We need a small six-axis robot arm that can work beside people, with a swab gripper on its end. The customers run mobile test labs in vans and cabins, where the arm holds a throat swab by its cap (15 mm across, 22 mm long) and then puts it in a rack. They own the machines and pay for every repair. Their own technician should be able to change a dead joint on site within an hour, from a small stock of spares.

It has to carry 3 kg at 500 mm, tool included. The three big joints should do half a turn a second and the three wrist joints a full turn. It should return to a point within 0.1 mm and feel a 5 N touch. People will lean on it: count 100 N at the tool flange, load included. Joints may give way then, but nothing may break. If the power fails it must hold its load, yet one person must be able to push it off somebody with no more than 300 N at the flange, arm stretched out. Customers will fit other tools too, so give it an ISO 9409-1-50-4-M6 flange, 24 V at 0.6 A on an M8 socket, and a last axis that turns without end. It gets wiped with disinfectant, so IP54. The bench has four M6 bolts on a 110 mm circle, and the foot must stay inside 145 mm. With gripper and 6 m of cable, keep it under 13 kg. The control box gives 48 V, 300 W at most, and an RS-485 pair, plus a separate 24 V feed for the gripper.

We'll build 3,000 a year, and parts plus assembly should stay under €6,000. We're a machining and assembly shop with a small electronics line. Castings come from outside, there's money for six casting dies at most, and assembly is by hand.

## Design

## What the stretched arm asks of its joints

The axes lie 243.55 mm (shoulder to elbow) and 213.2 mm (elbow to wrist 1) apart. The wrist adds 85.35 and 92.1 mm at right angles, so the flange can stand 582 mm from the shoulder's axis. There the payload alone asks 3 × 9.81 × 0.582 = 17 N m. With the arm's own weight I estimate 36 N m at the shoulder, 18 at the elbow and 5 at wrist 1.

A person leaning with 100 N, load included, brings the shoulder to 100 × 0.582 + 19 = 77 N m. That load sets the strength, and the payload sets the motors.

## Where the drives go

| Choice | Alternative | Why it loses |
|---|---|---|
| A complete drive in each joint | Motors in the base, with belts | 18 N m at the elbow on a 30 mm pulley radius is 600 N of belt pull, and a repair opens the whole arm |
| Strain wave gears | Planetary gears | 3 arcminutes of play is 0.5 mm at 582 mm, against a target of 0.1 |
| Three drive sizes | One size throughout | Large gears and motors add 0.58 kg to each wrist, so 3 × 0.58 × 9.81 × 0.457 = 7.8 N m more at the shoulder, which passes its rating |
| Die-cast housings | Milled from solid | Each large one starts as a 109 × 92 × 104 mm block of 2.8 kg, and we need 18,000 housings a year |

The cost aim and the die limit point the same way. Two large, one medium and three small drives need four housing dies, because wrist 2 has a longer port. The elbow bend takes a fifth. Foot, tubes and tool housing are turned in our own shop.

The upper arm runs 120 mm beside the base axis and the forearm 27 mm, so the elbow folds to 160° either way before wrist 1 meets the shoulder.

## Torque at each axis

All gears turn 101:1. I count on 70% efficiency.

| Joint | Needs, N m | Rated / peak | Motor peak through the gear |
|---|---|---|---|
| Shoulder (same drive in the base) | 36 | 39 / 54 | 0.8 × 101 × 0.7 = 57 |
| Elbow | 18 | 11 / 28 | 0.42 × 101 × 0.7 = 30 |
| Wrists | 5 | 6.6 / 11 | 0.16 × 101 × 0.7 = 11 |

At 180°/s the large motor turns at 3,030 rpm and gives 39 × 3.14 / 0.7 = 175 W of its 200. A wrist motor at 360°/s gives 59 of its 60 W.

The elbow works above its lasting rating at full stretch and full load. Without payload it needs about 8 N m. Swab work is light, but steady full load shortens the gear's life, and the customers pay for every repair. So before release the elbow must get a large drive, still set to slip at the elbow's own torque. That makes the elbow 92 mm across instead of 75 and brings it 9 mm closer to the forearm, so the elbow bend, the upper tube, the shoulder's load and the elbow's fold have to be worked out again. Put in the shoulder by mistake, such a spare would hold only 22 of the 36 N m and let the arm fall when the power fails. So the dowel on its output must be 4 mm thick, which the 3 mm keyways at the base and shoulder won't take.

A crossed roller bearing in each gear unit carries the tilting load. The gear supplier must confirm it for about 80 N m at the base, where the arm's sideways offset adds a little.

## A brake that holds but gives way

A locked gear would break under a hard push, and a free one would drop the load. So a three-toothed steel star sits on each motor shaft between two friction linings. When power fails, a spring drops a solenoid's pin between the teeth, and the star can still slip.

In the large joints the clutch spring gives 85 N: 2 × 0.3 × 85 × 0.0104 m = 0.53 N m. With 20% less friction and no help from the gear, that holds 0.53 × 0.8 × 101 = 43 N m against 36. Forced from outside with 30% more friction, it slips at 0.53 × 1.3 × 101 / 0.7 = 99 N m, under the 108 that the gear bears for a moment. That margin of 8% rests on the assumed 70%, so the backdriving torque has to be measured before release, and the clutch set lower if it's higher. A nut sets each clutch by its measured slip torque, so the thickness of the stack doesn't matter.

## Wires through the middle

Every motor shaft is hollow. A steel tube with an 8.5 mm bore turns inside it with the output, and carries a power pair and a data pair from joint to joint. The plugs are at most 7.8 mm across, so finished leads can be drawn through. The tube also carries the output's encoder ring, and a second ring sits on the motor shaft.

Wrist 3 has a four-way slip ring instead of through wires. The gripper's own 24 V cable runs outside, in a conduit held by five ties.

## Links, seams and the touch sensor

Each seam is a spigot in a bored port, with radial countersunk screws under a rubber band: ten M4, eight M3 or six M3. One dowel clocks it. The upper tube is 66 mm across with a 3 mm wall. At 77 N m it sees 77,000 / 8,950 mm³ = 9 MPa, so stiffness matters more than strength.

Behind the tool flange, a four-spoked flexure with eight strain-gauge half bridges feels the touch. A ledge 0.1 mm behind its rim takes overloads.

Against wiping, a foam gasket closes each cap, and a PTFE ring pressed outward by an O-ring closes each turning seam.

## Pieces and how they are made

| Pieces | Material | Process | What it asks of the shape |
|---|---|---|---|
| Joint housings | Aluminium A380 | Die-cast with three slides, bored | 1.5° draft, about 3 mm walls, stock on seats |
| Elbow bend | Aluminium A356 | Gravity die, sand core | Core prints through both mouths |
| Foot, tubes, tool housing and flange, output flanges, rear plates | Aluminium 6061-T6 | Turned; some also milled | Round sections |
| Sensor flexure | Aluminium 7075-T6 | Turned, milled | Four open windows |
| Caps | PC-ABS | Injection moulded | 5° taper, walls of 1.7 to 2.2 mm |
| Motor shafts | 42CrMo4 | Turned, hardened under the seal, ground | Steps that fall away from one collar |
| Wire tubes | Stainless 304 | Ends turned on drawn tube | Plain middle |
| Stars, clutch washers | Spring steel | Stamped | Flat blanks |
| Clutch nuts, brake holders | Brass C360 | Turned | Bores cut in one chucking |
| Cover plates | Aluminium 5052-H32 | Stamped | Flat, rounded corners |
| Flat rings, wear rings, gaskets | NBR, PTFE, foam | Moulded, turned, die-cut | Plain sections |
| Fingers, adapter plate | Aluminium 6061-T6, 5052-H32 | Milled, laser-cut | Open from one side |

Gears, motors, bearings, solenoids, encoder rings, slip ring, connectors and the gripper without its fingers are bought.

## Building it and changing a joint

Each joint is built on the bench: seal and stator, motor shaft with its bearings, rear plate and brake, gear, output flange with wire tube, clutch, board, cover plate. The links then go together from the foot up, with leads plugged in at each seam. Then the caps go on, and the gripper and its conduit come last.

To change a joint, the technician takes off the caps, unplugs the leads, slides the bands aside and undoes the seam screws. At wrist 3 the tool end's lead is unplugged once the seam is open, and at wrist 2 the conduit's tie is cut first. The dowel lets each seam fit one way only. Each joint stores its own encoder zero, measured from that dowel.

## Check against the brief

| Target | Verdict |
|---|---|
| 3 kg at 500 mm | Reach met, at least 542 mm from the shoulder with the flange facing down; torque to be worked out again with the new brakes at the wrists (4.9 + 1.3 = 6.2 against 6.6 N m with the load's centre 50 mm ahead of the flange) and at the shoulder (36 against 39 N m before elbow and brakes grow heavier), missed as a lasting load at the elbow (18 against 11 N m) |
| 180 and 360°/s | Met on paper at the big joints, one at a time (at the elbow 81 of 110 W); not shown at the wrists, where a motor has only 1 W to spare at rated torque, so the gear's real loss must be known first; 300 W won't run all of them flat out together, so the control box shares it out |
| 0.1 mm repeatability | To be tested |
| 5 N touch | To be tested; it gives only about 2 microstrain, and the conduit's pull is read as force too, so noise, drift and that pull must be worked out first; the sensor can't feel a touch on the links, so the buyer must say where 5 N counts |
| 100 N lean | To be tested; the gears hold on paper (77, 42 and 14 N m against 108, 54 and 20), but main bearings, seams and castings aren't proved yet and need their sums first |
| Holds its load without power | Missed at first, as the arm sinks about 22 mm before the brake catches; then held on paper, with 43, 22 and 8 N m against 36, 18 and 5 before elbow and brakes grow heavier |
| Pushed away with 300 N | To be tested; estimated at up to (50 + 18) / 0.30 = 230 N |
| Working beside people | Not shown; the force of a blow or a pinch has to be measured against ISO/TS 15066, and speeds limited to suit |
| Tool flange | Met: four M6 on a 50 mm circle, 31.5 mm recess, 6 mm pin |
| 24 V socket, 48 V supply, RS-485 | To be tested with the boards |
| Endless last axis | Met for the bare arm; not while the gripper's conduit is tied on, when the installer must limit it; whether that will do is still to be asked |
| IP54 | To be tested; disinfectant can crack PC-ABS and corrode bare aluminium, so caps and links need a resistant grade or coat |
| Foot inside 145 mm, on a 110 mm circle | Met, 128 mm |
| Under 13 kg | To be worked out again with the large elbow drive and the friction brakes; 11.65 kg by estimate without them |
| Swab cap, 15 mm | Met; the fingers span 13 to 23 mm |
| Joint changed in an hour | To be tested; the stock is five kinds of joint, to be agreed with the buyer |
| Use in vans | To be tested for road shock, arm folded |
| Six casting dies | Met, five |
| €6,000 | Not costed, which must be done before release; shared drives, cast housings and turned links serve it |

One danger needs a change of design: after a power cut a joint can turn 120 / 101 = 1.2° before a tooth meets the pin. With shoulder, elbow and wrist 1 together, that lets a stretched arm sink about 22 mm, plus whatever the clutches slip. That can hurt somebody under the arm or with the swab in the mouth, so before release star and pin must give way to a spring-applied friction brake that grips at any angle and slips at the same torque. Its room round the hollow shaft, its weight, its coil's heat and its price have to be worked out, and the sinking while it closes has to be measured. The model doesn't have these changes yet: it still shows the medium drive at the elbow, with the bend and the upper tube made for it, the star and pin in the joints, and links of bare aluminium.

design.py (build123d, millimetres) builds the pieces and their assembly, and ends with product, the parts list, where each made piece names the folder of its shop programs. Part 1 of 3:

FILE: design.py
"""Six-axis collaborative robot arm, 3 kg at 500 mm, with a swab gripper."""

from collections import defaultdict, namedtuple
from functools import cache
from math import acos, cos, degrees, radians, sin, sqrt, tan

from build123d import *


# ---------------------------------------------------------------- skeleton and pose
SHOULDER_HEIGHT, UPPER_ARM, FOREARM = 151.85, 243.55, 213.2
UPPER_OFFSET, FORE_OFFSET, WRIST_OFFSET = 120, 27, 131.05
WRIST_RISE, TOOL_REACH = 85.35, 92.1
FOOT_TURN, SHOULDER_ANGLE, ELBOW_ANGLE, WRIST1_ANGLE, WRIST2_ANGLE = 132, 25, -108, 78, 42

# ---------------------------------------------------------------- fits and screws
PRESS, BEARING_FIT, PILOT_PLAY, GLUE_GAP, LEAD_IN = 0.03, 0.01, 0.04, 0.06, 0.4
EDGE_BREAK = 0.2  # on turned edges that a hand meets
PITCH = {2: 0.4, 2.5: 0.45, 3: 0.5, 4: 0.7, 6: 1, 8: 1, 14: 0.5, 16: 1.5}
CLEAR = {2: 2.4, 2.5: 2.9, 3: 3.4, 4: 4.5, 6: 6.6}
CAP_HEAD = {2: 3.8, 2.5: 4.5, 3: 5.5, 4: 7, 6: 10}  # ISO 4762, class 12.9, set with thread locker as are all standoffs and set screws
PAN_HEAD = {2.5: (5, 2.1), 3: (5.6, 2.4)}  # ISO 7045, with a six-lobe drive
BUTTON_HEAD = {2.5: (4.7, 1.4), 3: (5.7, 1.65)}  # ISO 7380
SUNK_HEAD = {3: 5.6, 4: 7.5}  # DIN 965, six-lobe drive
SINK, SEAM_SCREW_LENGTH = 0.2, 10
DOWEL, DOWEL_FIT, SEAM_DOWEL, DOWEL_PROUD, KEYWAY, KEYWAY_CORNER = 3, 0.02, 6, 1.4, 1.9, 1.1  # a dowel clocks each seam

# ---------------------------------------------------------------- common to all joint modules
SEAM_GAP, BRIGHT_RIM, RING_SEAT, RING_PROUD, RING_STRETCH = 0.4, 1, 1, 0.1, 0.62
CAP_LIP, CAP_TAPER, RECESS_BLEND, GASKET_GAP = 1.2, 5, 0.8, 0.8
GASKET, GASKET_SEAT, GASKET_SKIRT = 2.5, 0.9, 0.85  # the foam is squeezed by a third
POST_ANGLES = (55, 180, 305)
FACET_FROM, FACET_SLOPE, FACET_BLEND = -8, 24, 30  # the slanted far side of the elbow cap
WALL, DRAFT, STOCK, RIB = 3, 1.5, 0.5, 2  # castings
SPIGOT_WALL, FLANGE_WEB, GEAR_PILOT, RIM_GAP = 6, 1.5, 1.5, 0.3
WEAR_GROOVE, WEAR_GROOVE_Z, WEAR_RING_WIDTH, WEAR_RING_WALL, O_RING = 2, 2.2, 1.9, 1.2, 1.5  # the O-ring is squeezed by 13%
SEAL_LEAD_IN, SEAL_LEAD_ANGLE = 0.7, 20  # in the wear ring, for its O-ring (ISO 3601-2)
RATIO, COIL_END, AIR_GAP = 101, 3, 0.3  # a 100:1 gear whose circular spline is the output
SHAFT_GAP, FELT, FELT_BORE, FELT_OUTSIDE = 1, 1.2, 10.2, 16  # squeezed by a sixth, it keeps the grease out of the hollow shaft
REAR_BEARING = (15, 24, 5)  # 6802
SHAFT_BORE, CAM_SEAT, CAM_FLAT, BRAKE_SEAT, BRAKE_FLAT, ENCODER_SEAT = 11.2, 14, 6.5, 14, 6.6, 13
TRACK_RELIEF = 0.05  # the front bearing slides over the seal's track
TUBE_OUTSIDE, TUBE_END, TUBE_BORE, TUBE_PRESS, TUBE_PLAY, TUBE_GROOVE, TUBE_FLAT = 10.5, 10, 8.5, 0.05, 0.02, 9.6, 4.8  # wire tube
TUBE_BEARING, TUBE_BEARING_FLANGE = (10, 15, 4), (16.5, 0.8)  # F6700
TUBE_SINK = 0.2  # the tube's foot stands back from the flange's face
TUBE_FLOAT = 0.8  # each way: gear, housing, standoffs and board put the tube's end up to 0.6 off its level
PLATE_THICK, PLATE_EAR, PLATE_PILOT, EAR_POCKET, PRELOAD_GAP = 6.2, 3, 2, 9, 0.7  # rear plate
STAR_THICK, STAR_ROOT, STAR_TIP, STAR_TEETH, STAR_TOOTH = 1.5, 14, 18.6, 3, 4
CLUTCH_WASHER, CLUTCH_OUTSIDE, CLUTCH_PLAY, LINING, LINING_BORE = 0.5, 26, 0.1, 0.35, 14.3  # the lining with its 0.05 of adhesive film
SPRING_BORE, SPRING_OUTSIDE, SPRING_HIGH = 19.5, 25.5, 1.5  # the clutch's wave spring as it is set
NUT_HIGH, NUT_BRIM, NUT_PILOT, NUT_HOLE = 2, 1, 19.2, 1.5  # the clutch's nut, M14 x 0.5
PIN_RADIUS, PIN_ANGLE, PIN_D, PIN_GUIDE, PIN_COLLAR, COLLAR_HIGH, PIN_STROKE = 20.5, 140, 3, 3.1, 7, 2.5, 2  # brake pin
HOLDER_HIGH, HOLDER_FLOOR, HOLDER_STUB, HOLDER_STUB_D, WINDOW_HIGH, WINDOW_AT = 10.3, 0.8, 5.5, 6, 3, -1.2
SOLENOID_D, SOLENOID_HIGH, SOLENOID_NECK, NECK_LENGTH, SOLENOID_BAY = 11, 12, 8, 4, 12.4
ENCODER_RING, RING_DISC, RING_HIGH, READ_RADIUS, READ_GAP = 29, 1.6, 4.6, 11.25, 1.3  # the readers are 0.9 high
SET_SCREW, SET_SCREW_Z, FLAT_WIDTH = 3, 3, 4
BOARD, BOARD_HOLE, LOWER_STANDOFF, UPPER_STANDOFF, TOP_STANDOFF = 1.6, 11.5, 13, 8, 5
COVER, COVER_TIP, GUARD_D, GUARD_GRIP, GUARD_PRESS = 1.5, 3.3, 12.5, 2, 0.2
COVER_HOLE = TUBE_BEARING[1] - BEARING_FIT
SLIP_RING_D, SLIP_RING_LENGTH, SLIP_FLANGE, SLIP_FLANGE_D, SLIP_SCREWS, SLIP_THREAD, SLIP_STUB, SLIP_STUB_D = 12.4, 14, 1, 24, 9, 3.5, 4.5, 5
STAY_WALL, STAY_GAP, STAY_SLOT, SLEEVE_D, SLEEVE_LENGTH = 0.75, 0.5, (3.5, 2), 7, 8  # the tube that holds the slip ring's rotor still
KEY_PLATE, KEY_SCREWS, KEY_ANGLE, KEY_SPACER, KEY_PLAY, KEY_LENGTH, KEY_SLIT = (30, 11, 1), 12, 45, 6, 0.2, 1, 1.6
WIRE, THIN_WIRE, WIRE_BEND, WIRE_LOOP, MOTOR_LEADS_AT = 1.4, 1, 4.3, 9, 6
POST_THREAD, TOP_THREAD = 6, 4
LEAN = tan(radians(DRAFT))


class Module:
    """One size of joint. Its origin is where barrel and port axes cross; z points to the cap and x to the port."""

    def __init__(s, **sizes):
        vars(s).update(sizes)
        s.neck, s.bore, s.mouth = s.r - RING_SEAT, s.r - 5, s.r - 2.5
        s.room, s.sleeve, s.disc = s.post + 3.5, s.motor + WALL, s.post + 3.2
        s.spigot, s.socket = s.ring + 1, s.ring + 2
        s.inset = s.ring - SUNK_HEAD[s.seam_screw] / 2 - 0.5  # as far from the port's face as the flat ring covers and the countersink has room
        s.riser, s.keyway = s.post + 1, s.inset + 2
        s.flat = s.post - 2.5  # leaves 6.5 or more between board and wall, for the power plug beside the motor's leads
        # levels along the barrel, from the output to the cap
        s.seam = -s.nose - SEAM_GAP - BRIGHT_RIM
        s.web = s.seam - FLANGE_WEB
        s.gear_z = -s.nose + s.flange
        s.race_z = s.gear_z + s.spline_width
        s.floor = s.gear_z + s.gear_length
        s.deck = s.floor + 5
        s.seal_z = s.floor + 1
        s.front_z = s.seal_z + s.seal_width + 0.5
        s.hub_z = s.front_z + s.bearing[2]
        s.stack_z = s.hub_z + 1 + COIL_END
        s.seat = s.stack_z + s.stack + COIL_END + 1
        s.rear_z = s.seat - 0.5
        s.brake_z = s.seat + PLATE_THICK + 0.5
        s.star_z = s.brake_z + CLUTCH_WASHER + LINING
        s.spring_z = s.star_z + STAR_THICK + LINING + CLUTCH_WASHER
        s.nut_z = s.spring_z + SPRING_HIGH + NUT_BRIM - NUT_HIGH
        s.board_z = s.seat + PLATE_EAR + LOWER_STANDOFF
        s.board_top = s.board_z + BOARD
        s.motor_ring_z = s.board_z - READ_GAP - RING_DISC
        s.output_ring_z = s.board_top + READ_GAP
        s.cover_z = s.board_top + UPPER_STANDOFF
        s.steady_z = s.cover_z - TUBE_BEARING_FLANGE[1]
        s.guard_z = s.steady_z + TUBE_BEARING[2] + TUBE_FLOAT
        s.cover_top = s.cover_z + COVER
        s.boss_z = s.cover_top + TOP_STANDOFF


# rated and peak: N m at the joint, the lesser of what the gear bears and what the motor gives through it at 70%.
# spring: strip thickness, free height and newtons of the clutch's wave spring, which sits 1.1 or more from flat, at 1050 MPa at most.
#   The nut is turned until the star slips at 0.53, 0.27 and 0.10 N m (two linings, friction 0.3, radius 10.4), and is then locked with thread locker.
#   Forced from the output, through the gear at 70%, the joints slip at 76, 39 and 14 N m. With 30% more friction that is 99, 50 and 19, under the 108, 54 and 20
#   that the gears bear for a moment; with 20% less, and no help from the gear's own friction, they still hold 43, 22 and 8 against a load of 36, 18 and 5.
LARGE = Module(
    name="Large", r=46, nose=56, ring=8.6, rim=32, slope=20, top=55, crown=3, corner=6, lip=4, cap_wall=2.2, tie=1.6, post=37, facet=False,
    seam_screw=4, seam_count=10, screw=3, cap_screws=(8, 8, 8),
    flange=4, gear=40, gear_length=26.5, spline=30, spline_width=7, teeth=21.6, race=32, bolts=(12, 16), gear_screw=25, flange_screw=20,
    motor=30, stator_bore=18, drum=11.5, stack=16, bearing=(20, 32, 7), seal=26, seal_width=4, ribs=(90, 150, 210, 270), plug_at=28.5, spring=(0.4, 2.4, 85),
    rated=39, peak=54, speed=180)
MEDIUM = Module(
    name="Medium", r=37.5, nose=47, ring=7, rim=29.5, slope=16, top=62, crown=2, corner=7, lip=4, cap_wall=2, tie=1.6, post=30, facet=True,
    seam_screw=3, seam_count=8, screw=3, cap_screws=(12, 6, 12),
    flange=3.5, gear=35, gear_length=22.5, spline=25, spline_width=7, teeth=17.8, race=27, bolts=(8, 8), gear_screw=20, flange_screw=20,
    motor=25, stator_bore=15, drum=9.5, stack=16, bearing=(17, 26, 5), seal=23, seal_width=3, ribs=(90, 135, 225, 270), plug_at=21.5, spring=(0.3, 2.6, 43),
    rated=11, peak=28, speed=180)
SMALL = Module(
    name="Small", r=31.5, nose=39.5, ring=6.5, rim=24.5, slope=17, top=48, crown=3, corner=6, lip=3, cap_wall=1.7, tie=6.4, post=24.5, facet=False,
    seam_screw=3, seam_count=6, screw=2.5, cap_screws=(5, 5, 5),
    flange=2.5, gear=29, gear_length=17.5, spline=21, spline_width=6, teeth=14, race=22, bolts=(6, 6), gear_screw=16, flange_screw=16,
    motor=19, stator_bore=12.3, drum=8.5, stack=10, bearing=REAR_BEARING, seal=21, seal_width=3, ribs=(120, 240), plug_at=17.8, spring=(0.2, 2.9, 16),
    rated=6.6, peak=11, speed=360)

# connectors: pitch, body beyond the last contact, behind and before the row, mated height, reach of the latch
Plug = namedtuple("Plug", "poles pitch end back front high latch")
NANO_FIT, JST_XH, PICOBLADE = (2.5, 1.7, 1.75, 1.75, 14.5, 4.6), (2.5, 2.45, 2.35, 3.4, 9.8, 0), (1.25, 1.5, 2.05, 1.15, 5.7, 0)
PLUGS = {"Arm bus plug": Plug(4, *NANO_FIT), "Power plug": Plug(2, *NANO_FIT), "Arm motor plug": Plug(3, *NANO_FIT), "Wrist motor plug": Plug(3, *JST_XH),
         "Data plug": Plug(2, *PICOBLADE), "Brake plug": Plug(3, *PICOBLADE), "Tool bus plug": Plug(4, *PICOBLADE),
         "Signal plug": Plug(8, *PICOBLADE), "Sensor plug": Plug(10, *PICOBLADE)}
POWER_PLUG_X, DATA_PLUG_X, OUTER_ROW = 3.5, -4, 5.2

# from each barrel's axis to the shoulder of its port
LARGE_PORT = UPPER_OFFSET + LARGE.seam - LARGE.ring
MEDIUM_PORT = 42
SMALL_PORT = WRIST_RISE + SMALL.seam - SMALL.ring
LONG_PORT = WRIST_OFFSET - FORE_OFFSET + SMALL.seam - SMALL.ring

# ---------------------------------------------------------------- foot, tubes, bend
FOOT_R, FOOT_RIM, FOOT_BOLTS, FOOT_DOWEL, FOOT_DOWEL_DEPTH = 64, 24, 55, 5, 8
FOOT_TOP = SHOULDER_HEIGHT + LARGE.seam
NOTCH_ROOT, NOTCH_ROUND, NOTCH_SPREAD = 49, 8.5, 50
FOOT_HOLLOW, FOOT_CEILING, FOOT_DECK, CABLE_NOTCH, GLAND_AT = 44, 51, 59, 10, -24
FILTER_R, FILTER_FLAT, FILTER_POSTS, FILTER_ANGLES, FILTER_INLET = 30, -20, 25, (0, 105, 255), -13.5
FILTER_STANDOFF, FILTER_THREAD = 7, 5  # in blind holes
UPPER_TUBE_R, UPPER_TUBE_WALL, FORE_TUBE_R, FORE_TUBE_BORE, TUBE_BLEND = 33, 3, 27, 21.5, 10
BEND_X, BEND_Z = 47, UPPER_OFFSET - FORE_OFFSET + MEDIUM.seam - MEDIUM.ring
BEND_WALL, BEND_STOCK, CORE_PRINT = 4, 1.1, 18
UPPER_TUBE = UPPER_ARM - LARGE_PORT - LARGE.ring - MEDIUM_PORT - MEDIUM.ring
FORE_TUBE = FOREARM - BEND_X - SMALL_PORT - 2 * SMALL.ring

# ---------------------------------------------------------------- tool end, measured from its seam
TOOL_FACE = TOOL_REACH + SMALL.seam
TOOL_FLANGE, TOOL_BOLTS, TOOL_RECESS, TOOL_RECESS_DEPTH, TOOL_PIN = 8, 25, 31.5, 6.2, 6  # ISO 9409-1-50-4-M6
TOOL_BACK = TOOL_FACE - TOOL_FLANGE
TOOL_GAP, TOOL_MOUTH, SOCKET_Z, SOCKET_SEAT, SOCKET_SINK = 1.2, 30, 22, 12, 0.7
TOOL_FLOOR, TOOL_SEAT, TOOL_DECK, TOOL_STANDOFF, TOOL_POSTS, TOOL_BOARD_R, TOOL_BOARD_FLAT = 27.5, 32, 33.5, 6, 21.5, 25.5, 18.5
TOOL_BOARD_Z = TOOL_FLOOR - TOOL_STANDOFF - BOARD
TOOL_BUS_PLUG, TOOL_PLUG_ROW, LEAD_WAY, LEAD_SLOT = 14, 10, 19.8, (17, 5)
FLEX_R, FLEX_RIM, FLEX_HUB, FLEX_PILOT, FLEX_RELIEF, FLEX_SPOT_FACE = 28.5, 6.5, 11, 20.5, 1.5, (6, 1)
FLEX_WINDOW, FLEX_CORNER, FLEX_SPOKE, FLEX_HUB_BOLTS, FLEX_RIM_BOLTS = (11.2, 20.3), 1.5, 5, 7, 24.3
FLEX_THREAD, FLEX_DOWEL, HUB_DOWEL_AT, RIM_DOWEL_ANGLE = 5.3, 8, 7.5, 67.5
GAUGE, GAUGE_GRID = (6.2, 2.6), 1.4
STOP_BORE, STOP_GAP = 27.4, 0.1  # the ledge on which the flexure's rim lands under overload
STOP_Z = TOOL_BACK - FLEX_RIM - STOP_GAP
COVER_WALL, COVER_PRESS, LIP_THICK, LIP_SLOPE, LIP_BEND = 0.9, 0.1, 0.55, 22, 0.2  # tool cover ring

# ---------------------------------------------------------------- gripper and conduit
ADAPTER, ADAPTER_SIDE, ADAPTER_CORNER, TAB_WIDTH, FITTING_AT, FITTING_HOLE = 4, 63, 4, 28, 45, 16.4
GRIPPER, GRIPPER_SCREWS, GRIPPER_EDGE, GRIPPER_NOSE, GRIPPER_SEAM = (52, 25, 78), (24, 14), 2.5, 14, 0.5
JAW_AT, JAW_LENGTH, JAW_PROUD = 13.5, 12, 1
JAW_SHUT, JAW_OPEN, JAW_RACK, PINION_R, PINION_SHAFT = -1, 4, 13, 3, 3  # the fingers span 13 to 23
FINGER, FINGER_AT, FINGER_SCREWS, FINGER_FLOOR, FINGER_CORNER, FINGER_BEVEL = (15, 16, 30), 12.5, 8, 11, 2, 3
SWAB_CAP, SWAB_CAP_LENGTH, SWAB_STEM, SWAB_LENGTH = 15, 22, 6, 85
CONDUIT, FITTING_D, FITTING_LENGTH, TIE_WIDTH, TIE_THICK = 15, 23, 50, 4, 1


# ================================================================ sketches and patterns
def polar(radius, angle, z=0):
    return radius * cos(radians(angle)), radius * sin(radians(angle)), z


def circle_of(radius, count, z=0, start=None):
    """A bolt circle that straddles the X axis, unless it has a start angle."""
    return [polar(radius, (180 / count if start is None else start) + k * 360 / count, z) for k in range(count)]


def broken(points):
    """The corners of a half section; a third number chamfers that corner."""
    corners = []
    for k, point in enumerate(points):
        here = Vector(point[:2])
        beside = [Vector(points[(k + step) % len(points)][:2]) for step in (-1, 1)]
        corners += [here + (other - here).normalized() * point[2] for other in beside] if len(point) > 2 else [here]
    return [(corner.X, corner.Y) for corner in corners]


def half_section(points):
    """A sketch of (radius, z) corners, to be revolved about Z."""
    with BuildSketch(Plane.XZ) as sketch:
        Polygon(*broken(points), align=None)
    return sketch.sketch


def ring_section(inner, outer, low, high):
    return half_section([(inner, low), (outer, low), (outer, high), (inner, high)])


def seam_screws(s):
    """The radial screws of a seam, whose origin is the middle of the port's face, with z out of the port."""
    step = 360 / s.seam_count
    return [Rot(0, 0, (k + 0.5) * step) * Pos(s.neck, 0, -s.inset) * Rot(0, 90, 0) for k in range(s.seam_count)]


def seam_dowel(s):
    """Where the dowel stands out of the spigot, between two screws."""
    return Pos(s.bore, 0, -s.inset) * Rot(0, 90, 0)


def port_seam(s, port):
    return Pos(port + s.ring, 0, 0) * Rot(0, 90, 0)


def far_seam(length, turn=0):
    return Pos(0, 0, length) * Rot(180, 0, turn)


def rim_plane(s, up=0):
    return Plane((0, 0, s.rim + up), x_dir=(0, 1, 0), z_dir=(-sin(radians(s.slope)), 0, cos(radians(s.slope))))


def posts(s, z=0):
    return [polar(s.post, angle, z) for angle in POST_ANGLES]


def gear_bolts(s, z=0):
    return circle_of(s.gear - 3, s.bolts[0], z)


def flange_bolts(s, z=0):
    return circle_of(s.spline - 3, s.bolts[1], z, start=0)


def slip_ring_screws(z=0):
    return circle_of(SLIP_SCREWS, 3, z, start=0)


def key_screws(z=0, start=KEY_ANGLE):
    return circle_of(KEY_SCREWS, 2, z, start)


def drive_plugs(s):
    """The plugs on a drive board as (piece, place), with their latches outward. Plugs for different jobs differ in kind or in poles."""
    at = lambda turn, x, out=0: Rot(0, 0, turn) * Pos(x, s.plug_at + out, s.board_top)
    plugs = {"port power": ("Power plug", at(180, POWER_PLUG_X)), "tube power": ("Power plug", at(0, POWER_PLUG_X)),
             "motor": ("Wrist motor plug" if s is SMALL else "Arm motor plug", at(-90, 0)), "brake": ("Brake plug", at(0, DATA_PLUG_X, OUTER_ROW)),
             "port data": ("Data plug", at(180, DATA_PLUG_X)), "tube data": ("Data plug", at(0, DATA_PLUG_X))}
    if s is SMALL:
        plugs["slip ring"] = "Tool bus plug", at(180, DATA_PLUG_X, OUTER_ROW)
    return plugs


def filter_plugs():
    at = lambda x, y: Pos(x, y, 0) * Rot(0, 0, -90)
    return {"inlet": ("Arm bus plug", at(FILTER_INLET, 0)), "base power": ("Power plug", at(0, -2.5)), "base data": ("Data plug", at(0, 4))}


def tool_plugs():
    """All three face the open mouth of the tool housing."""
    at = lambda x, y, turn: Pos(x, y, TOOL_BOARD_Z) * Rot(180, 0, turn)
    return {"bus": ("Tool bus plug", at(TOOL_BUS_PLUG, 0, 90)), "sensor": ("Sensor plug", at(0, -TOOL_PLUG_ROW, 0)), "socket": ("Signal plug", at(0, TOOL_PLUG_ROW, 180))}


def contact(piece, place, k):
    """Where the wire of pole k leaves a plug."""
    plug = PLUGS[piece]
    return tuple((place * Pos(((plug.poles - 1) / 2 - k) * plug.pitch, 0, plug.high)).position)


def brake_place(s):
    return Rot(0, 0, PIN_ANGLE) * Pos(PIN_RADIUS, 0, s.seat + PLATE_THICK)


ON_BASE = (Align.CENTER, Align.CENTER, Align.MIN)


# ================================================================ seams
def port_neck(s, stock=0):
    with BuildPart() as neck:
        revolve(ring_section(0, s.neck + stock, -s.ring, stock), Axis.Z)
    return neck.part


@cache
def port_machining(s):
    """What is cut out of a port: the H7 bore for the spigot, the keyway for its dowel and the countersunk radial holes."""
    cone = SUNK_HEAD[s.seam_screw] / 2
    hole = CLEAR[s.seam_screw] / 2
    with BuildPart() as cut:
        revolve(half_section([(0, -s.socket), (s.bore, -s.socket), (s.bore, -LEAD_IN), (s.bore + LEAD_IN, 0), (0, 0)]), Axis.Z)
        with Locations(*seam_screws(s)):
            Cylinder(hole, 10)
            with Locations((0, 0, hole - cone)):
                Cone(hole, cone + 0.05, cone + 0.05 - hole, align=ON_BASE)
        with BuildSketch():
            with Locations((s.bore, 0)):
                RectangleRounded(2 * KEYWAY, DOWEL + PILOT_PLAY, KEYWAY_CORNER)
        extrude(amount=-s.keyway)
    return cut.part


@cache
def spigot_holes(s):
    """What is cut out of a spigot: the tapped radial holes and the reamed one for its dowel."""
    with BuildPart() as cut:
        with Locations(*seam_screws(s)):
            Cylinder(s.seam_screw / 2, 2 * (SEAM_SCREW_LENGTH + 1))
        with Locations(seam_dowel(s)):
            Cylinder((DOWEL - DOWEL_FIT) / 2, 2 * (SPIGOT_WALL + 1))
    return cut.part


def make_flat_ring(s):
    """Rubber band stretched over the screws of a seam, drawn with the bore that it has before it is stretched."""
    with BuildPart() as ring:
        revolve(ring_section(s.neck - RING_STRETCH, s.r + RING_PROUD, -s.ring, 0), Axis.Z)
    return ring.part


# ================================================================ housings
@cache
def housing_skin(s, port):
    """Barrel and port of one diameter, with a blend that widens from the crotch to the flanks."""
    r, flank, length = s.r, 0.55 * s.r, s.nose + s.top
    back, front = (Plane((0, 0, -s.nose), (0, way, 0), (0, 0, 1)) for way in (1, -1))

    def half_round(plane, height, trim=None):
        half = Solid.make_cylinder(r, height, plane, 180)
        return (half.split(trim) if trim else half).faces().filter_by(GeomType.CYLINDER)[0]

    skin = [half_round(back, length), *(Face(Wire.make_circle(r, end)) for end in (back, back.offset(length), Plane.YZ.offset(port)))]
    for way, crotch in ((-1, 4), (1, 1.2)):
        rise = (r + crotch - flank) / r
        skin.append(half_round(front, length, Plane((0, 0, way * flank), z_dir=(-rise, 0, way))))
        skin.append(half_round(Plane((0, 0, 0), (0, way, 0), (1, 0, 0)), port, Plane((flank, 0, 0), z_dir=(1, 0, -way * rise))))
        for side in (-r, r):
            arcs = [[(c + w, y, way * c), (c, y, way * c), (c, y, way * (c + w))] for c, y, w in ((0, side, flank), (r, side, crotch), (r, 0, crotch))]
            skin.append(Face.make_bezier_surface(arcs, [[1] * 3, [sqrt(0.5)] * 3, [1] * 3]))
    for side in (-r, r):
        arcs = [Edge.make_bezier((flank, side, 0), (0, side, 0), (0, side, z)) for z in (-flank, flank)]
        skin.append(Face(Wire([*arcs, Edge.make_line((0, side, -flank), (0, side, flank))])))
    return Solid(Shell(skin)).fix().split(rim_plane(s, -GASKET_GAP), Keep.BOTTOM)


@cache
def motor_core(s):
    """The cast room under the cap: motor sleeve, bearing hub, posts, ribs and the slot for the motor's leads."""
    top, end, hub_top = s.top + 20, s.seat + STOCK, s.hub_z - 0.5
    wall = lambda z: s.r - WALL + (z - s.rim) * LEAN
    inner, hub, pin = s.motor - STOCK, s.bearing[1] / 2 + 2.2, s.bearing[1] / 2 - STOCK
    with BuildPart() as core:
        revolve(half_section([
            (0, top), (wall(top), top), (wall(s.deck), s.deck, 0.8), (s.sleeve + (end - s.deck) * LEAN, s.deck, 0.8), (s.sleeve, end), (inner, end),
            (inner - (end - s.stack_z) * LEAN, s.stack_z + STOCK), (s.motor - 1.5, s.stack_z + STOCK), (s.motor - 2, s.deck, 0.6),
            (hub + 0.3, s.deck, 0.6), (hub, hub_top), (pin, hub_top), (pin - 0.3, s.front_z + STOCK),
            (s.seal / 2 - STOCK, s.front_z + STOCK), (s.seal / 2 - STOCK - 0.2, s.seal_z + STOCK),
            (s.seal / 2 - 1.4, s.seal_z + STOCK), (s.seal / 2 - 1.5, s.floor - STOCK), (0, s.floor - STOCK)]), Axis.Z)
        for angles, width, high in ((POST_ANGLES, s.screw + 3, end), (s.ribs, RIB, s.seat - 2)):
            root = width / 2 + (high - s.deck) * LEAN
            for angle in angles:
                with BuildSketch(Plane.YZ.rotated((0, 0, angle)).offset(s.motor + 1)):
                    Polygon((-root, s.deck), (root, s.deck), (width / 2, high), (-width / 2, high), align=None)
                extrude(amount=s.r - s.motor, mode=Mode.SUBTRACT)
        with BuildSketch(Plane.YZ.offset(s.motor - 3)):
            Polygon((-3.5, s.seat - 4.5), (3.5, s.seat - 4.5), (4, end + 1), (-4, end + 1), align=None)
        extrude(amount=WALL + 4)
    return core.part


def port_core(s, port):
    """The cast passage from the port's face to the motor core."""
    length = port + s.ring
    with BuildPart() as cone:
        revolve(half_section([(0, 1 - length), (s.bore - STOCK - length * LEAN, 1 - length), (s.bore - STOCK + 20 * LEAN, 21), (0, 21)]), Axis.Z)
    with BuildPart() as core:
        add(port_seam(s, port) * cone.part)
        wall = lambda z: s.r - WALL + (z - s.rim) * LEAN
        revolve(half_section([(0, -s.nose), (wall(-s.nose), -s.nose), (wall(s.top), s.top), (0, s.top)]), Axis.Z, mode=Mode.SUBTRACT)
        revolve(half_section([(0, -s.nose), (s.gear + WALL + 1, -s.nose), (s.gear + WALL + 1, s.deck + 1), (0, s.deck + 5)]), Axis.Z, mode=Mode.SUBTRACT)
    return core.part


def gear_room(s):
    """The bores of the output end as (radius, floor)."""
    return [(s.mouth, s.race_z)] * (s.mouth > s.gear) + [(s.gear, s.floor)]


def motor_room(s):
    """The bores of the cap end as (radius, floor, mouth); the last goes through, and centres the machining of the gear's seat."""
    return [(s.motor, s.stack_z, s.seat), (s.bearing[1] / 2 + BEARING_FIT, s.front_z, s.hub_z - 0.5), (s.seal / 2, s.seal_z, s.front_z),
            (s.seal / 2 - 1, s.floor - 1, s.seal_z)]


def make_housing(s, port):
    with BuildPart() as housing:
        add(housing_skin(s, port))
        add(port_seam(s, port) * port_neck(s))
        add(motor_core(s), mode=Mode.SUBTRACT)
        add(port_core(s, port), mode=Mode.SUBTRACT)
        add(port_seam(s, port) * port_machining(s), mode=Mode.SUBTRACT)
        # H7 seats for gear, stator and seal and a G7 seat for the bonded bearing, all but the seal's with a lead-in
        mouth = -s.nose
        for r, floor in gear_room(s):
            revolve(half_section([(0, mouth), (r + LEAD_IN, mouth), (r, mouth + LEAD_IN), (r, floor), (0, floor)]), Axis.Z, mode=Mode.SUBTRACT)
            mouth = floor
        revolve(ring_section(0, s.room, s.seat, s.top), Axis.Z, mode=Mode.SUBTRACT)
        for r, floor, mouth in motor_room(s)[:2]:
            revolve(half_section([(0, floor), (r, floor), (r, mouth - LEAD_IN), (r + LEAD_IN, mouth), (0, mouth)]), Axis.Z, mode=Mode.SUBTRACT)
        for bore in motor_room(s)[2:]:
            revolve(ring_section(0, *bore), Axis.Z, mode=Mode.SUBTRACT)
        with Locations(*gear_bolts(s, s.floor)):
            Cylinder(s.screw / 2, s.deck - s.floor + 1.5, align=ON_BASE, mode=Mode.SUBTRACT)
        with Locations(*posts(s, s.seat - POST_THREAD)):
            Cylinder(s.screw / 2, POST_THREAD, align=ON_BASE, mode=Mode.SUBTRACT)
    return housing.part


# ================================================================ caps
@cache
def cap_body(s, under=0):
    """The cap's drafted, domed form, or what lies so far under its surface."""
    taper = tan(radians(CAP_TAPER))
    shift, dome = s.r * taper * tan(radians(s.slope)), s.r ** 2 / (2 * s.crown)
    foot, high = s.r + 0.2 + s.rim * taper - under, s.top + 10
    with BuildPart() as body:
        with Locations((shift, 0, 0)):
            Cone(foot, foot - high * taper, high, align=ON_BASE)
        if s.facet:
            ridge, top = FACET_FROM + under * tan(radians(FACET_SLOPE / 2)), s.top - under
            with BuildSketch(Plane.XZ) as roof:
                Polygon((-60, 0), (60, 0), (60, top - s.crown), (ridge, top), (-60, top - (60 + ridge) * tan(radians(FACET_SLOPE))), align=None)
                fillet(roof.vertices().sort_by(Axis.Y)[-1], FACET_BLEND - under)
            extrude(amount=60, both=True, mode=Mode.INTERSECT)
        else:
            with Locations((shift, 0, s.top - dome)):
                Sphere(dome - under, mode=Mode.INTERSECT)
        side = body.faces().filter_by(GeomType.CONE)[0]
        fillet([edge for edge in side.edges() if edge.bounding_box().min.Z > 1], s.corner - under)
    return body.part


def cap_lip(s, r, high):
    """A drafted round that ends so high above the slanted rim."""
    with BuildPart() as lip:
        revolve(half_section([(0, 0), (r + s.rim * LEAN / 2, 0), (r - (60 - s.rim) * LEAN / 2, 60), (0, 60)]), Axis.Z)
        split(bisect_by=rim_plane(s, high), keep=Keep.BOTTOM)
    return lip.part


def gasket_seat(s):
    return cap_lip(s, s.r + CAP_LIP - GASKET_SKIRT, GASKET_SEAT)


def cap_outside(s):
    with BuildPart() as outside:
        add(cap_lip(s, s.r + CAP_LIP, s.lip))
        add(cap_body(s))
        split(bisect_by=rim_plane(s))
        add(cap_holes(s), mode=Mode.SUBTRACT)
        fillet(outside.edges(Select.NEW), RECESS_BLEND)
    return outside.part


def cap_seats(s):
    """The heights at which the three screw heads bear."""
    return [s.boss_z - s.screw - 0.5 + length for length in s.cap_screws]


def cap_bosses(s):
    """Three bosses down to the standoffs, each tied to the wall."""
    r, tie, high = PAN_HEAD[s.screw][0] / 2 + 1.3, s.tie / 2, s.top - s.boss_z
    with BuildPart() as bosses:
        for angle in POST_ANGLES:
            with BuildSketch(Plane.YZ.rotated((0, 0, angle)).offset(s.post)):
                Polygon((-tie, s.boss_z + 0.5), (tie, s.boss_z + 0.5), (tie + high * LEAN, s.top), (-tie - high * LEAN, s.top), align=None)
            extrude(amount=s.r - s.post)
        split(bisect_by=rim_plane(s, GASKET_SEAT + 0.5))
        with Locations(*posts(s, s.boss_z)):
            Cone(r, r + high * LEAN, high, align=ON_BASE)
        add(cap_body(s, s.cap_wall / 2), mode=Mode.INTERSECT)
    return bosses.part


def cap_holes(s):
    recess, hole = PAN_HEAD[s.screw][0] / 2 + 0.3, CLEAR[s.screw] / 2
    with BuildPart() as holes:
        for (x, y, _), seat in zip(posts(s), cap_seats(s)):
            with Locations((x, y, s.boss_z)):
                Cone(hole, hole + (seat - s.boss_z) * LEAN / 2, seat - s.boss_z, align=ON_BASE)
            with Locations((x, y, seat)):
                Cone(recess, recess + (s.top + 1 - seat) * LEAN, s.top + 1 - seat, align=ON_BASE)
    return holes.part


def cap_inside(s):
    with BuildPart() as inside:
        add(cap_body(s, s.cap_wall))
        add(gasket_seat(s))
        add(cap_bosses(s), mode=Mode.SUBTRACT)
    return inside.part


def make_cap(s):
    with BuildPart() as cap:
        add(cap_outside(s))
        add(cap_inside(s), mode=Mode.SUBTRACT)
    return cap.part


def make_gasket(s):
    """Lies flat on the housing's slanted rim, so it is oval."""
    stretch = 1 / cos(radians(s.slope))
    with BuildPart() as gasket:
        with BuildSketch():
            Ellipse(s.r - 0.1, (s.r - 0.1) * stretch)
            Ellipse(s.r - WALL, (s.r - WALL) * stretch, mode=Mode.SUBTRACT)
        extrude(amount=GASKET)
    return gasket.part


# ================================================================ inside a joint: made pieces
def output_flange_section(s):
    spigot, rim, top = s.bore - PILOT_PLAY / 2, s.mouth - RIM_GAP, s.gear_z + GEAR_PILOT
    end, collar, inner = s.seam - s.spigot, s.seam + BRIGHT_RIM, s.bore - SPIGOT_WALL
    return [(TUBE_END / 2, s.web), (inner, s.web), (inner, end, LEAD_IN), (spigot, end, LEAD_IN), (spigot, s.seam),
            (s.r, s.seam, EDGE_BREAK), (s.r, collar, EDGE_BREAK), (rim, collar),
            (rim, top, LEAD_IN), (s.spline, top, LEAD_IN), (s.spline, s.gear_z), (TUBE_END / 2, s.gear_z, 0.1)]


def make_output_flange(s):
    with BuildPart() as flange:
        revolve(half_section(output_flange_section(s)), Axis.Z)
        revolve(ring_section(s.bore, s.mouth, s.seam + WEAR_GROOVE_Z, s.seam + WEAR_GROOVE_Z + WEAR_GROOVE), Axis.Z, mode=Mode.SUBTRACT)
        with Locations(*flange_bolts(s, s.gear_z)):
            Hole(CLEAR[s.screw] / 2)
        add(Pos(0, 0, s.seam) * spigot_holes(s), mode=Mode.SUBTRACT)
        if s is SMALL:  # any wrist can take the slip ring
            with Locations(*slip_ring_screws(s.web)):
                Hole(2 / 2, SLIP_THREAD)
    return flange.part


def wear_ring_section(s):
    """Seals the turning seam: the O-ring under it presses it on the housing's bore, and takes up its wear and its growth when warm.
    It goes over the greased O-ring with its tapered mouth first, which is wider than the O-ring stands."""
    inner, flare = s.mouth - WEAR_RING_WALL, SEAL_LEAD_IN * tan(radians(SEAL_LEAD_ANGLE))
    return [(inner + flare, 0), (s.mouth, 0), (s.mouth, WEAR_RING_WIDTH, 0.3), (inner, WEAR_RING_WIDTH), (inner, SEAL_LEAD_IN)]


def make_wear_ring(s):
    with BuildPart() as ring:
        revolve(half_section(wear_ring_section(s)), Axis.Z)
    return ring.part


def wire_tube_section(s):
    bore, end, body, top = TUBE_BORE / 2, (TUBE_END + TUBE_PRESS) / 2, TUBE_OUTSIDE / 2, s.guard_z + GUARD_GRIP
    shoulder, journal = s.output_ring_z - TUBE_FLOAT, (TUBE_END - TUBE_PLAY) / 2  # encoder ring and bearing slide on the journal
    foot = s.web + TUBE_SINK
    return [(bore, foot), (end, foot, 0.3), (end, s.gear_z), (body, s.gear_z), (body, shoulder), (journal, shoulder), (journal, top, 0.3), (bore, top)]


def make_wire_tube(s):
    with BuildPart() as tube:
        revolve(half_section(wire_tube_section(s)), Axis.Z)
        revolve(ring_section(TUBE_GROOVE / 2, TUBE_END, s.guard_z, s.guard_z + 1), Axis.Z, mode=Mode.SUBTRACT)  # leaves a barb for the guard
        with Locations((TUBE_FLAT + 1, 0, s.output_ring_z + SET_SCREW_Z)):  # the flat for the encoder's set screw
            Box(2, TUBE_END, FLAT_WIDTH, mode=Mode.SUBTRACT)
    return tube.part


def shaft_steps(s):
    """(diameter, from, to): cam seat, seal track, front bearing, rotor, collar, shoulder, rear bearing, brake, encoder."""
    sizes = [CAM_SEAT + PRESS, s.bearing[0] - TRACK_RELIEF, s.bearing[0] + BEARING_FIT, 2 * s.drum - GLUE_GAP, 2 * s.drum + 2, REAR_BEARING[0] + 2,
             REAR_BEARING[0] + BEARING_FIT, BRAKE_SEAT - PILOT_PLAY, ENCODER_SEAT - GLUE_GAP]
    levels = [s.gear_z + SHAFT_GAP, s.race_z + 1, s.front_z, s.hub_z, s.stack_z + s.stack, s.rear_z - 1, s.rear_z, s.brake_z, s.motor_ring_z, s.motor_ring_z + RING_DISC]
    return list(zip(sizes, levels, levels[1:]))


def motor_shaft_section(s):
    steps = shaft_steps(s)
    outside = [corner for k, (d, low, high) in enumerate(steps) for corner in ((d / 2, low, 0.25)[:2 + (k in (0, 1, 3))], (d / 2, high, 0.3)[:2 + (k == 8)])]
    return [(SHAFT_BORE / 2, steps[0][1]), *outside, (SHAFT_BORE / 2, steps[-1][2])]


def make_motor_shaft(s):
    with BuildPart() as shaft:
        revolve(half_section(motor_shaft_section(s)), Axis.Z)
        with Locations((CAM_FLAT, 0, s.race_z + 1)):  # the flat that drives the cam
            Box(2, CAM_SEAT, 2 * s.spline_width, align=(Align.MIN, Align.CENTER, Align.MAX), mode=Mode.SUBTRACT)
        with Locations(*circle_of(BRAKE_FLAT + 1, 2, s.brake_z, start=0)):  # two that drive the clutch washers
            Box(2, BRAKE_SEAT, s.board_z - s.brake_z, align=ON_BASE, mode=Mode.SUBTRACT)
    return shaft.part


def rear_plate_section(s):
    """From the end of the motor sleeve."""
    pilot, seat, mouth = s.motor - PILOT_PLAY / 2, REAR_BEARING[1] / 2, s.rear_z - s.seat
    floor = mouth + REAR_BEARING[2] + PRELOAD_GAP
    return [(seat - 2.5, floor), (seat, floor), (seat, mouth, LEAD_IN), (s.motor - 2, mouth), (s.motor - 2, -PLATE_PILOT), (pilot, -PLATE_PILOT, LEAD_IN),
            (pilot, 0), (s.disc, 0), (s.disc, PLATE_THICK), (seat - 2.5, PLATE_THICK)]


def make_rear_plate(s):
    with BuildPart() as plate:
        revolve(half_section(rear_plate_section(s)), Axis.Z)
        split(bisect_by=Plane.YZ.offset(s.flat), keep=Keep.BOTTOM)  # way for the wires
        with BuildSketch(Plane.XY.offset(PLATE_EAR)):
            for angle in POST_ANGLES:
                with Locations(polar(s.post + 5, angle)):
                    SlotCenterToCenter(10, EAR_POCKET, rotation=angle)
        extrude(amount=PLATE_THICK, mode=Mode.SUBTRACT)
        with Locations(*posts(s)):
            Hole(CLEAR[s.screw] / 2)
        with Locations(polar(PIN_RADIUS, PIN_ANGLE)):
            Hole(HOLDER_STUB_D / 2)
    return plate.part


def brake_holder_section():
    """From the face of the rear plate. The solenoid's seat and the pin's guide are bored in line."""
    guide, stub, seat, outside = PIN_GUIDE / 2, (HOLDER_STUB_D + PRESS) / 2, SOLENOID_NECK / 2, SOLENOID_D / 2
    return [(guide, -HOLDER_STUB), (stub, -HOLDER_STUB, LEAD_IN), (stub, 0), (outside, 0), (outside, HOLDER_HIGH), (seat, HOLDER_HIGH, LEAD_IN),
            (seat, HOLDER_FLOOR), (guide, HOLDER_FLOOR)]


def make_brake_holder():
    with BuildPart() as holder:
        revolve(half_section(brake_holder_section()), Axis.Z)
        with Locations((WINDOW_AT, 0, HOLDER_FLOOR)):  # the star's teeth run through this window
            Box(SOLENOID_D, SOLENOID_D, WINDOW_HIGH, align=(Align.MAX, Align.CENTER, Align.MIN), mode=Mode.SUBTRACT)
    return holder.part


def make_clutch_washer():
    """Keyed on the shaft's two flats, so that only its lining slips."""
    with BuildPart() as washer:
        Cylinder(CLUTCH_OUTSIDE / 2, CLUTCH_WASHER, align=ON_BASE)
        with BuildSketch():
            Circle((BRAKE_SEAT + CLUTCH_PLAY) / 2)
            Rectangle(2 * BRAKE_FLAT + CLUTCH_PLAY, CLUTCH_OUTSIDE, mode=Mode.INTERSECT)
        extrude(amount=CLUTCH_WASHER, mode=Mode.SUBTRACT)
    return washer.part


def clutch_nut_section():
    """Its pilot centres the wave spring, and its brim presses on it."""
    bore, pilot, outside, under = BRAKE_SEAT / 2, NUT_PILOT / 2, CLUTCH_OUTSIDE / 2, NUT_HIGH - NUT_BRIM
    return [(bore, 0), (pilot, 0, 0.3), (pilot, under), (outside, under), (outside, NUT_HIGH), (bore, NUT_HIGH)]


def spanner_holes():
    return circle_of((SPRING_BORE + SPRING_OUTSIDE) / 4, 2, NUT_HIGH)


def make_clutch_nut():
    with BuildPart() as nut:
        revolve(half_section(clutch_nut_section()), Axis.Z)
        with Locations(*spanner_holes()):
            Hole(NUT_HOLE / 2)
    return nut.part


def star_outline():
    """Corners as (x, y, radius); a gap faces +x."""
    corners = []
    for k in range(STAR_TEETH):
        for along, across in ((STAR_ROOT, -0.5), (STAR_TIP, -0.5), (STAR_TIP, 0.5), (STAR_ROOT, 0.5)):
            corner = Vector(along, across * STAR_TOOTH).rotate(Axis.Z, (k + 0.5) * 360 / STAR_TEETH)
            corners.append((corner.X, corner.Y, 0.8))
        corners += [(*polar(STAR_ROOT, (k + 1) * 360 / STAR_TEETH + side)[:2], 10) for side in (-17, 17)]
    return corners


def rounded_outline(corners):
    with BuildSketch() as sketch:
        Polygon(*[corner[:2] for corner in corners], align=None)
        for x, y, radius in corners:
            fillet(sketch.vertices().sort_by_distance((x, y, 0))[0], radius)
    return sketch.sketch


def make_brake_star():
    with BuildPart() as star:
        extrude(rounded_outline(star_outline()), STAR_THICK)
        Hole(BRAKE_SEAT / 2 + 0.1)
    return star.part


def cover_outline(s):
    """Three arms to the posts, with bays for the plugs and the solenoid; corners as (x, y, radius)."""
    bay, (x, y, _) = s.plug_at - 3.5, posts(s)[0]
    tip = [tuple(Vector(s.post + COVER_TIP, side).rotate(Axis.Z, POST_ANGLES[0]))[:2] for side in (-6, 6)]
    arm = [(bay, 8), (tip[0][0], 8), *tip, (7.5, tip[1][1]), (7.5, bay)]
    back = [(-9, bay), (-9, 6.5), (-s.post, 6.5), (-s.post - COVER_TIP, 2), (-s.post - COVER_TIP, -2), (-0.7 * s.post, -bay)]
    return [(x, y, 1.2) for x, y in [*arm, *back, *[(x, -y) for x, y in reversed(arm)]]]


def make_cover_plate(s):
    with BuildPart() as cover:
        extrude(rounded_outline(cover_outline(s)), COVER)
        Hole(COVER_HOLE / 2)
        with Locations(*posts(s)):
            Hole(CLEAR[s.screw] / 2)
        if s is SMALL:
            with Locations(*key_screws()):
                Hole(CLEAR[2] / 2)
    return cover.part


STAY_ENDS = SMALL.web + SLIP_STUB + STAY_GAP, SMALL.cover_top + KEY_SPACER + KEY_PLATE[2] + TUBE_FLOAT


def make_stay_tube():
    """Stands still inside the wire tube of wrist 3, and carries the slip ring's leads through it."""
    with BuildPart() as stay:
        revolve(ring_section(SLIP_STUB_D / 2 - STAY_WALL, SLIP_STUB_D / 2, *STAY_ENDS), Axis.Z)
        with BuildSketch(Plane.YZ):
            with Locations((0, STAY_ENDS[1])):
                SlotOverall(2 * STAY_SLOT[0], STAY_SLOT[1], rotation=90)
        extrude(amount=SLIP_STUB_D, mode=Mode.SUBTRACT)
    return stay.part


def key_plate_outline():
    """A square eye for the stay tube, with a key for its slot and a slit that lets the leads in; corners as (x, y, radius)."""
    end, side, eye, key = KEY_PLATE[0] / 2, KEY_PLATE[1] / 2, (SLIP_STUB_D + KEY_PLAY) / 2, (STAY_SLOT[1] - KEY_PLAY) / 2
    inside = [(KEY_SLIT / 2, side), (KEY_SLIT / 2, eye), (eye, eye), (eye, -eye), (key, -eye), (key, KEY_LENGTH - eye)]
    half = [(end, -side, 3), (end, side, 3), *((x, y, 0.4) for x, y in inside)]
    mirrored = [(-x, y, radius) for x, y, radius in reversed(half)]
    return [mirrored[-1], *half, *mirrored[:-1]]


def make_key_plate():
    with BuildPart() as plate:
        extrude(rounded_outline(key_plate_outline()), KEY_PLATE[2])
        with Locations(*key_screws(start=0)):
            Hole(CLEAR[2] / 2)
    return plate.part

def wire_guard_section():
    top, grip = GUARD_GRIP + 1.2, (TUBE_END - TUBE_PLAY - GUARD_PRESS) / 2
    return [(grip, 0, 0.3), (GUARD_D / 2, 0), (GUARD_D / 2 - 0.1, top, 0.4), (TUBE_BORE / 2, top, 0.8), (TUBE_BORE / 2 - 0.05, GUARD_GRIP), (grip, GUARD_GRIP)]


def make_wire_guard():
    with BuildPart() as guard:
        revolve(half_section(wire_guard_section()), Axis.Z)
    return guard.part


def make_drive_board(s):
    with BuildPart() as board:
        Cylinder(s.disc, BOARD, align=ON_BASE)
        split(bisect_by=Plane.YZ.offset(s.flat), keep=Keep.BOTTOM)
        Hole(BOARD_HOLE / 2)
        with Locations(*posts(s)):
            Hole(s.screw / 2 + 0.1)
        with BuildSketch():  # stands clear of the brake
            SlotCenterPoint(polar(s.disc, PIN_ANGLE), polar(PIN_RADIUS, PIN_ANGLE), SOLENOID_BAY)
        extrude(amount=BOARD, mode=Mode.SUBTRACT)
    return board.part


# ================================================================ inside a joint: bought pieces
def make_outer_ring(s):
    """Outer ring of the crossed roller bearing, with its raceway."""
    low, high, race = s.race_z + 0.5, s.floor - 2, s.race + 0.03
    mid = (low + high) / 2
    with BuildPart() as ring:
        outside = s.gear - PILOT_PLAY / 2
        revolve(half_section([(race, low), (outside, low), (outside, high), (race, high), (race, mid + 2), (race + 2, mid), (race, mid - 2)]), Axis.Z)
        with Locations(*gear_bolts(s, low)):
            Hole(CLEAR[s.screw] / 2)
    return ring.part


def make_inner_ring(s):
    """Inner ring with its row of rollers."""
    high = s.floor - 2
    mid = (s.race_z + 0.5 + high) / 2
    with BuildPart() as ring:
        revolve(half_section([(s.teeth + 0.8, s.race_z), (s.race, s.race_z), (s.race, mid - 2), (s.race + 2, mid), (s.race, mid + 2), (s.race, high), (s.teeth + 0.8, high)]), Axis.Z)
        with Locations(*flange_bolts(s, high)):
            Hole(s.screw / 2)
    return ring.part


def make_circular_spline(s):
    with BuildPart() as spline:
        revolve(ring_section(s.teeth + 0.1, s.spline - PILOT_PLAY / 2, s.gear_z, s.race_z), Axis.Z)
        with Locations(*flange_bolts(s, s.race_z)):
            Hole(CLEAR[s.screw] / 2)
    return spline.part


def make_flexspline(s):
    low, outside, boss = s.gear_z + 0.6, s.gear - PILOT_PLAY / 2, s.gear - 6
    with BuildPart() as spline:
        revolve(half_section([(s.teeth - 0.6, low), (s.teeth, low), (s.teeth, s.floor - 1.2), (boss, s.floor - 1.2), (boss, s.floor - 2), (outside, s.floor - 2),
                              (outside, s.floor, LEAD_IN), (boss, s.floor), (boss, s.floor - 0.6), (s.teeth - 0.6, s.floor - 0.6)]), Axis.Z)
        with Locations(*gear_bolts(s, s.floor)):
            Hole(CLEAR[s.screw] / 2)
    return spline.part


def make_wave_generator(s):
    with BuildPart() as cam:
        with BuildSketch(Plane.XY.offset(s.gear_z + SHAFT_GAP)):
            Circle(s.teeth - 0.65)
            Circle(CAM_SEAT / 2, mode=Mode.SUBTRACT)
            with Locations((CAM_FLAT + 0.02, 0)):
                Rectangle(1, CAM_SEAT / 2, align=(Align.MIN, Align.CENTER))
        extrude(amount=s.spline_width)
    return cam.part


def make_stator(s):
    """Lamination stack with twelve coils."""
    inner, outer = s.stator_bore + 0.5, s.motor - 2.6
    with BuildPart() as stator:
        revolve(ring_section(s.stator_bore, s.motor - GLUE_GAP / 2, 0, s.stack), Axis.Z)
        with BuildSketch(Plane.XY.offset(-COIL_END)):
            with PolarLocations((inner + outer) / 2, 12):
                Rectangle(outer - inner, 0.46 * inner)
        extrude(amount=s.stack + 2 * COIL_END)
    return stator.part


def make_washer(bore, outside, thick):
    """Any plain bought ring: rotor, washer, wave spring at its fitted height."""
    with BuildPart() as washer:
        revolve(ring_section(bore / 2, outside / 2, 0, thick), Axis.Z)
    return washer.part


def make_rotor(s):
    return make_washer(2 * s.drum, 2 * (s.stator_bore - AIR_GAP), s.stack)


def make_bearing_inner(bore, outside, width):
    """The inner ring, with a ridge for its row of balls."""
    outer, mid = (bore + 0.32 * (outside - bore)) / 2, width / 2
    with BuildPart() as ring:
        revolve(half_section([(bore / 2, 0), (outer, 0), (outer, mid - 1.2), (outer + 1.2, mid), (outer, mid + 1.2), (outer, width), (bore / 2, width)]), Axis.Z)
    return ring.part


def make_bearing_outer(bore, outside, width):
    inner, mid = (bore + 0.38 * (outside - bore)) / 2, width / 2
    groove = 1.22 - 0.03 * (outside - bore)
    with BuildPart() as ring:
        revolve(half_section([(inner, 0), (outside / 2, 0, 0.3), (outside / 2, width, 0.3), (inner, width),
                              (inner, mid + groove), (inner + groove, mid), (inner, mid - groove)]), Axis.Z)
    return ring.part


def make_tube_bearing_inner():
    bore, _, width = TUBE_BEARING
    outer, mid = bore / 2 + 0.7, width / 2
    with BuildPart() as ring:
        revolve(half_section([(bore / 2, 0, 0.1), (outer, 0), (outer, mid - 0.8), (outer + 0.8, mid), (outer, mid + 0.8), (outer, width), (bore / 2, width)]), Axis.Z)
    return ring.part


def make_tube_bearing_outer():
    """With its flange and its recessed shields."""
    (bore, outside, width), (flange, thick) = TUBE_BEARING, TUBE_BEARING_FLANGE
    inner, land, mid = bore / 2 + 0.8, outside / 2 - 0.7, width / 2
    with BuildPart() as ring:
        revolve(half_section([(inner, 0.3), (land, 0.3), (land, 0), (flange / 2, 0), (flange / 2, thick), (outside / 2, thick), (outside / 2, width, 0.3), (land, width),
                              (land, width - 0.3), (inner, width - 0.3), (inner, mid + 0.72), (inner + 0.72, mid), (inner, mid - 0.72)]), Axis.Z)
    return ring.part


def make_clutch_spring():
    return make_washer(SPRING_BORE, SPRING_OUTSIDE, SPRING_HIGH)


def make_o_ring(s):
    with BuildPart() as ring:
        Torus(s.bore + O_RING / 2, O_RING / 2)
    return ring.part


def make_lip_seal(s):
    lip, outer = s.bearing[0] / 2 - 0.15, s.seal / 2 + 0.05
    with BuildPart() as seal:
        revolve(half_section([(lip, 0.4), (lip + 0.8, 0.4), (lip + 1.3, 2), (outer - 1, 2), (outer - 1, 0), (outer, 0, 0.3), (outer, s.seal_width), (lip + 0.7, s.seal_width), (lip, 0.9)]), Axis.Z)
    return seal.part


def make_output_encoder_ring():
    bore, hub = TUBE_END / 2, TUBE_END / 2 + SET_SCREW
    with BuildPart() as ring:
        revolve(half_section([(bore, 0), (ENCODER_RING / 2, 0), (ENCODER_RING / 2, RING_DISC), (hub, RING_DISC), (hub, RING_HIGH), (bore, RING_HIGH)]), Axis.Z)
        with Locations(Pos(0, 0, SET_SCREW_Z) * Rot(0, 90, 0)):
            Cylinder(2 / 2, hub, align=ON_BASE, mode=Mode.SUBTRACT)
    return ring.part


def make_brake_solenoid():
    """Stands on its holder; its plunger has the stroke of the inner room."""
    guide, neck, roof = PIN_D / 2 + 0.03, (SOLENOID_NECK - GLUE_GAP) / 2, SOLENOID_HIGH - 2
    with BuildPart() as solenoid:
        revolve(half_section([(guide, -NECK_LENGTH), (neck, -NECK_LENGTH, 0.3), (neck, 0), (SOLENOID_D / 2, 0), (SOLENOID_D / 2, SOLENOID_HIGH, 0.5),
                              (0, SOLENOID_HIGH), (0, roof), (2.53, roof), (2.53, roof - 5 - PIN_STROKE), (guide, roof - 5 - PIN_STROKE)]), Axis.Z)
    return solenoid.part


def make_brake_pin():
    """The plunger, drawn pulled in: its square-edged collar stands 0.4 above the star, its tip is guided in the holder.
    At the wrists' top speed a gap of the star is open for 2.5 ms, and the spring drives the pin through its stroke in 2.4."""
    r, roof, base = PIN_D / 2, SOLENOID_HIGH - 2, SMALL.seat + PLATE_THICK + HOLDER_HIGH
    collar, tip = SMALL.star_z + STAR_THICK + 0.4 - base, SMALL.seat + PIN_STROKE + 0.5 - base
    with BuildPart() as pin:
        revolve(half_section([(0, tip), (r, tip, LEAD_IN), (r, collar), (PIN_COLLAR / 2, collar), (PIN_COLLAR / 2, collar + COLLAR_HIGH), (r, collar + COLLAR_HIGH),
                              (r, roof - 5), (2.5, roof - 5), (2.5, roof), (0, roof)]), Axis.Z)
    return pin.part


def make_plug(piece):
    """A header with its keyed plug in it; the first pole is at +x."""
    p = PLUGS[piece]
    length, outward = (p.poles - 1) * p.pitch + 2 * p.end, (Align.CENTER, Align.MIN, Align.MIN)
    with BuildPart() as plug:
        with Locations((0, (p.front - p.back) / 2, 0)):
            Box(length, p.front + p.back, 0.7 * p.high, align=ON_BASE)
            Box(length - 0.2, p.front + p.back - 0.2, p.high, align=ON_BASE)
        if p.latch:
            Box(5.2, p.latch, 0.6 * p.high, align=outward)
            Box(4, p.latch - 0.5, 0.95 * p.high, align=outward)
    return plug.part


def make_slip_ring_case():
    """From the face of its flange, out of which the rotor's stub stands."""
    r, neck, room, floor = SLIP_RING_D / 2, SLIP_STUB_D / 2 + 0.03, SLIP_STUB_D / 2 + 1.03, 1 - SLIP_RING_LENGTH
    with BuildPart() as case:
        revolve(half_section([(0, -SLIP_RING_LENGTH), (r, -SLIP_RING_LENGTH, LEAD_IN), (r, -SLIP_FLANGE), (SLIP_FLANGE_D / 2, -SLIP_FLANGE), (SLIP_FLANGE_D / 2, 0),
                              (neck, 0), (neck, -SLIP_FLANGE), (room, -SLIP_FLANGE), (room, floor), (0, floor)]), Axis.Z)
        with Locations(*slip_ring_screws()):
            Hole(CLEAR[2] / 2)
    return case.part


def make_slip_ring_rotor():
    stub, low, high = SLIP_STUB_D / 2, 1.03 - SLIP_RING_LENGTH, -SLIP_FLANGE - 0.03
    with BuildPart() as rotor:
        revolve(half_section([(0, low), (stub + 1, low), (stub + 1, high), (stub, high), (stub, SLIP_STUB, LEAD_IN), (0, SLIP_STUB)]), Axis.Z)
    return rotor.part


# ================================================================ screws and standoffs
def make_cap_screw(d, length):
    head = CAP_HEAD[d] / 2
    with BuildPart() as screw:
        revolve(half_section([(0, -length), (d / 2, -length, 0.12 * d), (d / 2, 0), (head, 0), (head, d, 0.1 * d), (0, d)]), Axis.Z)
        with BuildSketch(Plane.XY.offset(d)):
            RegularPolygon(0.41 * d, 6, major_radius=False)
        extrude(amount=-0.55 * d, mode=Mode.SUBTRACT)
    return screw.part


def six_lobes(r):
    with BuildSketch() as socket:
        Circle(r)
        with PolarLocations(1.07 * r, 6):
            Circle(0.35 * r, mode=Mode.SUBTRACT)
    return socket.sketch


def make_round_head_screw(d, length, heads):
    r, high = heads[d][0] / 2, heads[d][1]
    with BuildPart() as screw:
        revolve(half_section([(0, -length), (d / 2, -length, 0.12 * d), (d / 2, 0), (r, 0), (r, high), (0, high)]), Axis.Z)
        fillet(screw.edges().filter_by(GeomType.CIRCLE).sort_by(Axis.Z)[-1], 0.45 * r)
        with BuildSketch(Plane.XY.offset(high)):
            add(six_lobes(0.46 * d)) if heads is PAN_HEAD else RegularPolygon(0.33 * d, 6, major_radius=False)
        extrude(amount=-0.6 * high, mode=Mode.SUBTRACT)
    return screw.part


def make_sunk_screw(d):
    head = SUNK_HEAD[d] / 2
    with BuildPart() as screw:
        revolve(half_section([(0, -SEAM_SCREW_LENGTH), (d / 2, -SEAM_SCREW_LENGTH, 0.1 * d), (d / 2, d / 2 - head), (head, 0), (0, 0)]), Axis.Z)
        with BuildSketch():
            RegularPolygon(0.42 * d, 6)
        extrude(amount=-0.4 * d, mode=Mode.SUBTRACT)
    return screw.part


def make_set_screw(d, length):
    with BuildPart() as screw:
        revolve(half_section([(0, -length), (d / 2, -length, 0.12 * d), (d / 2, 0), (0, 0)]), Axis.Z)
        with BuildSketch():
            RegularPolygon(0.225 * d, 6, major_radius=False)
        extrude(amount=-0.6 * d, mode=Mode.SUBTRACT)
    return screw.part
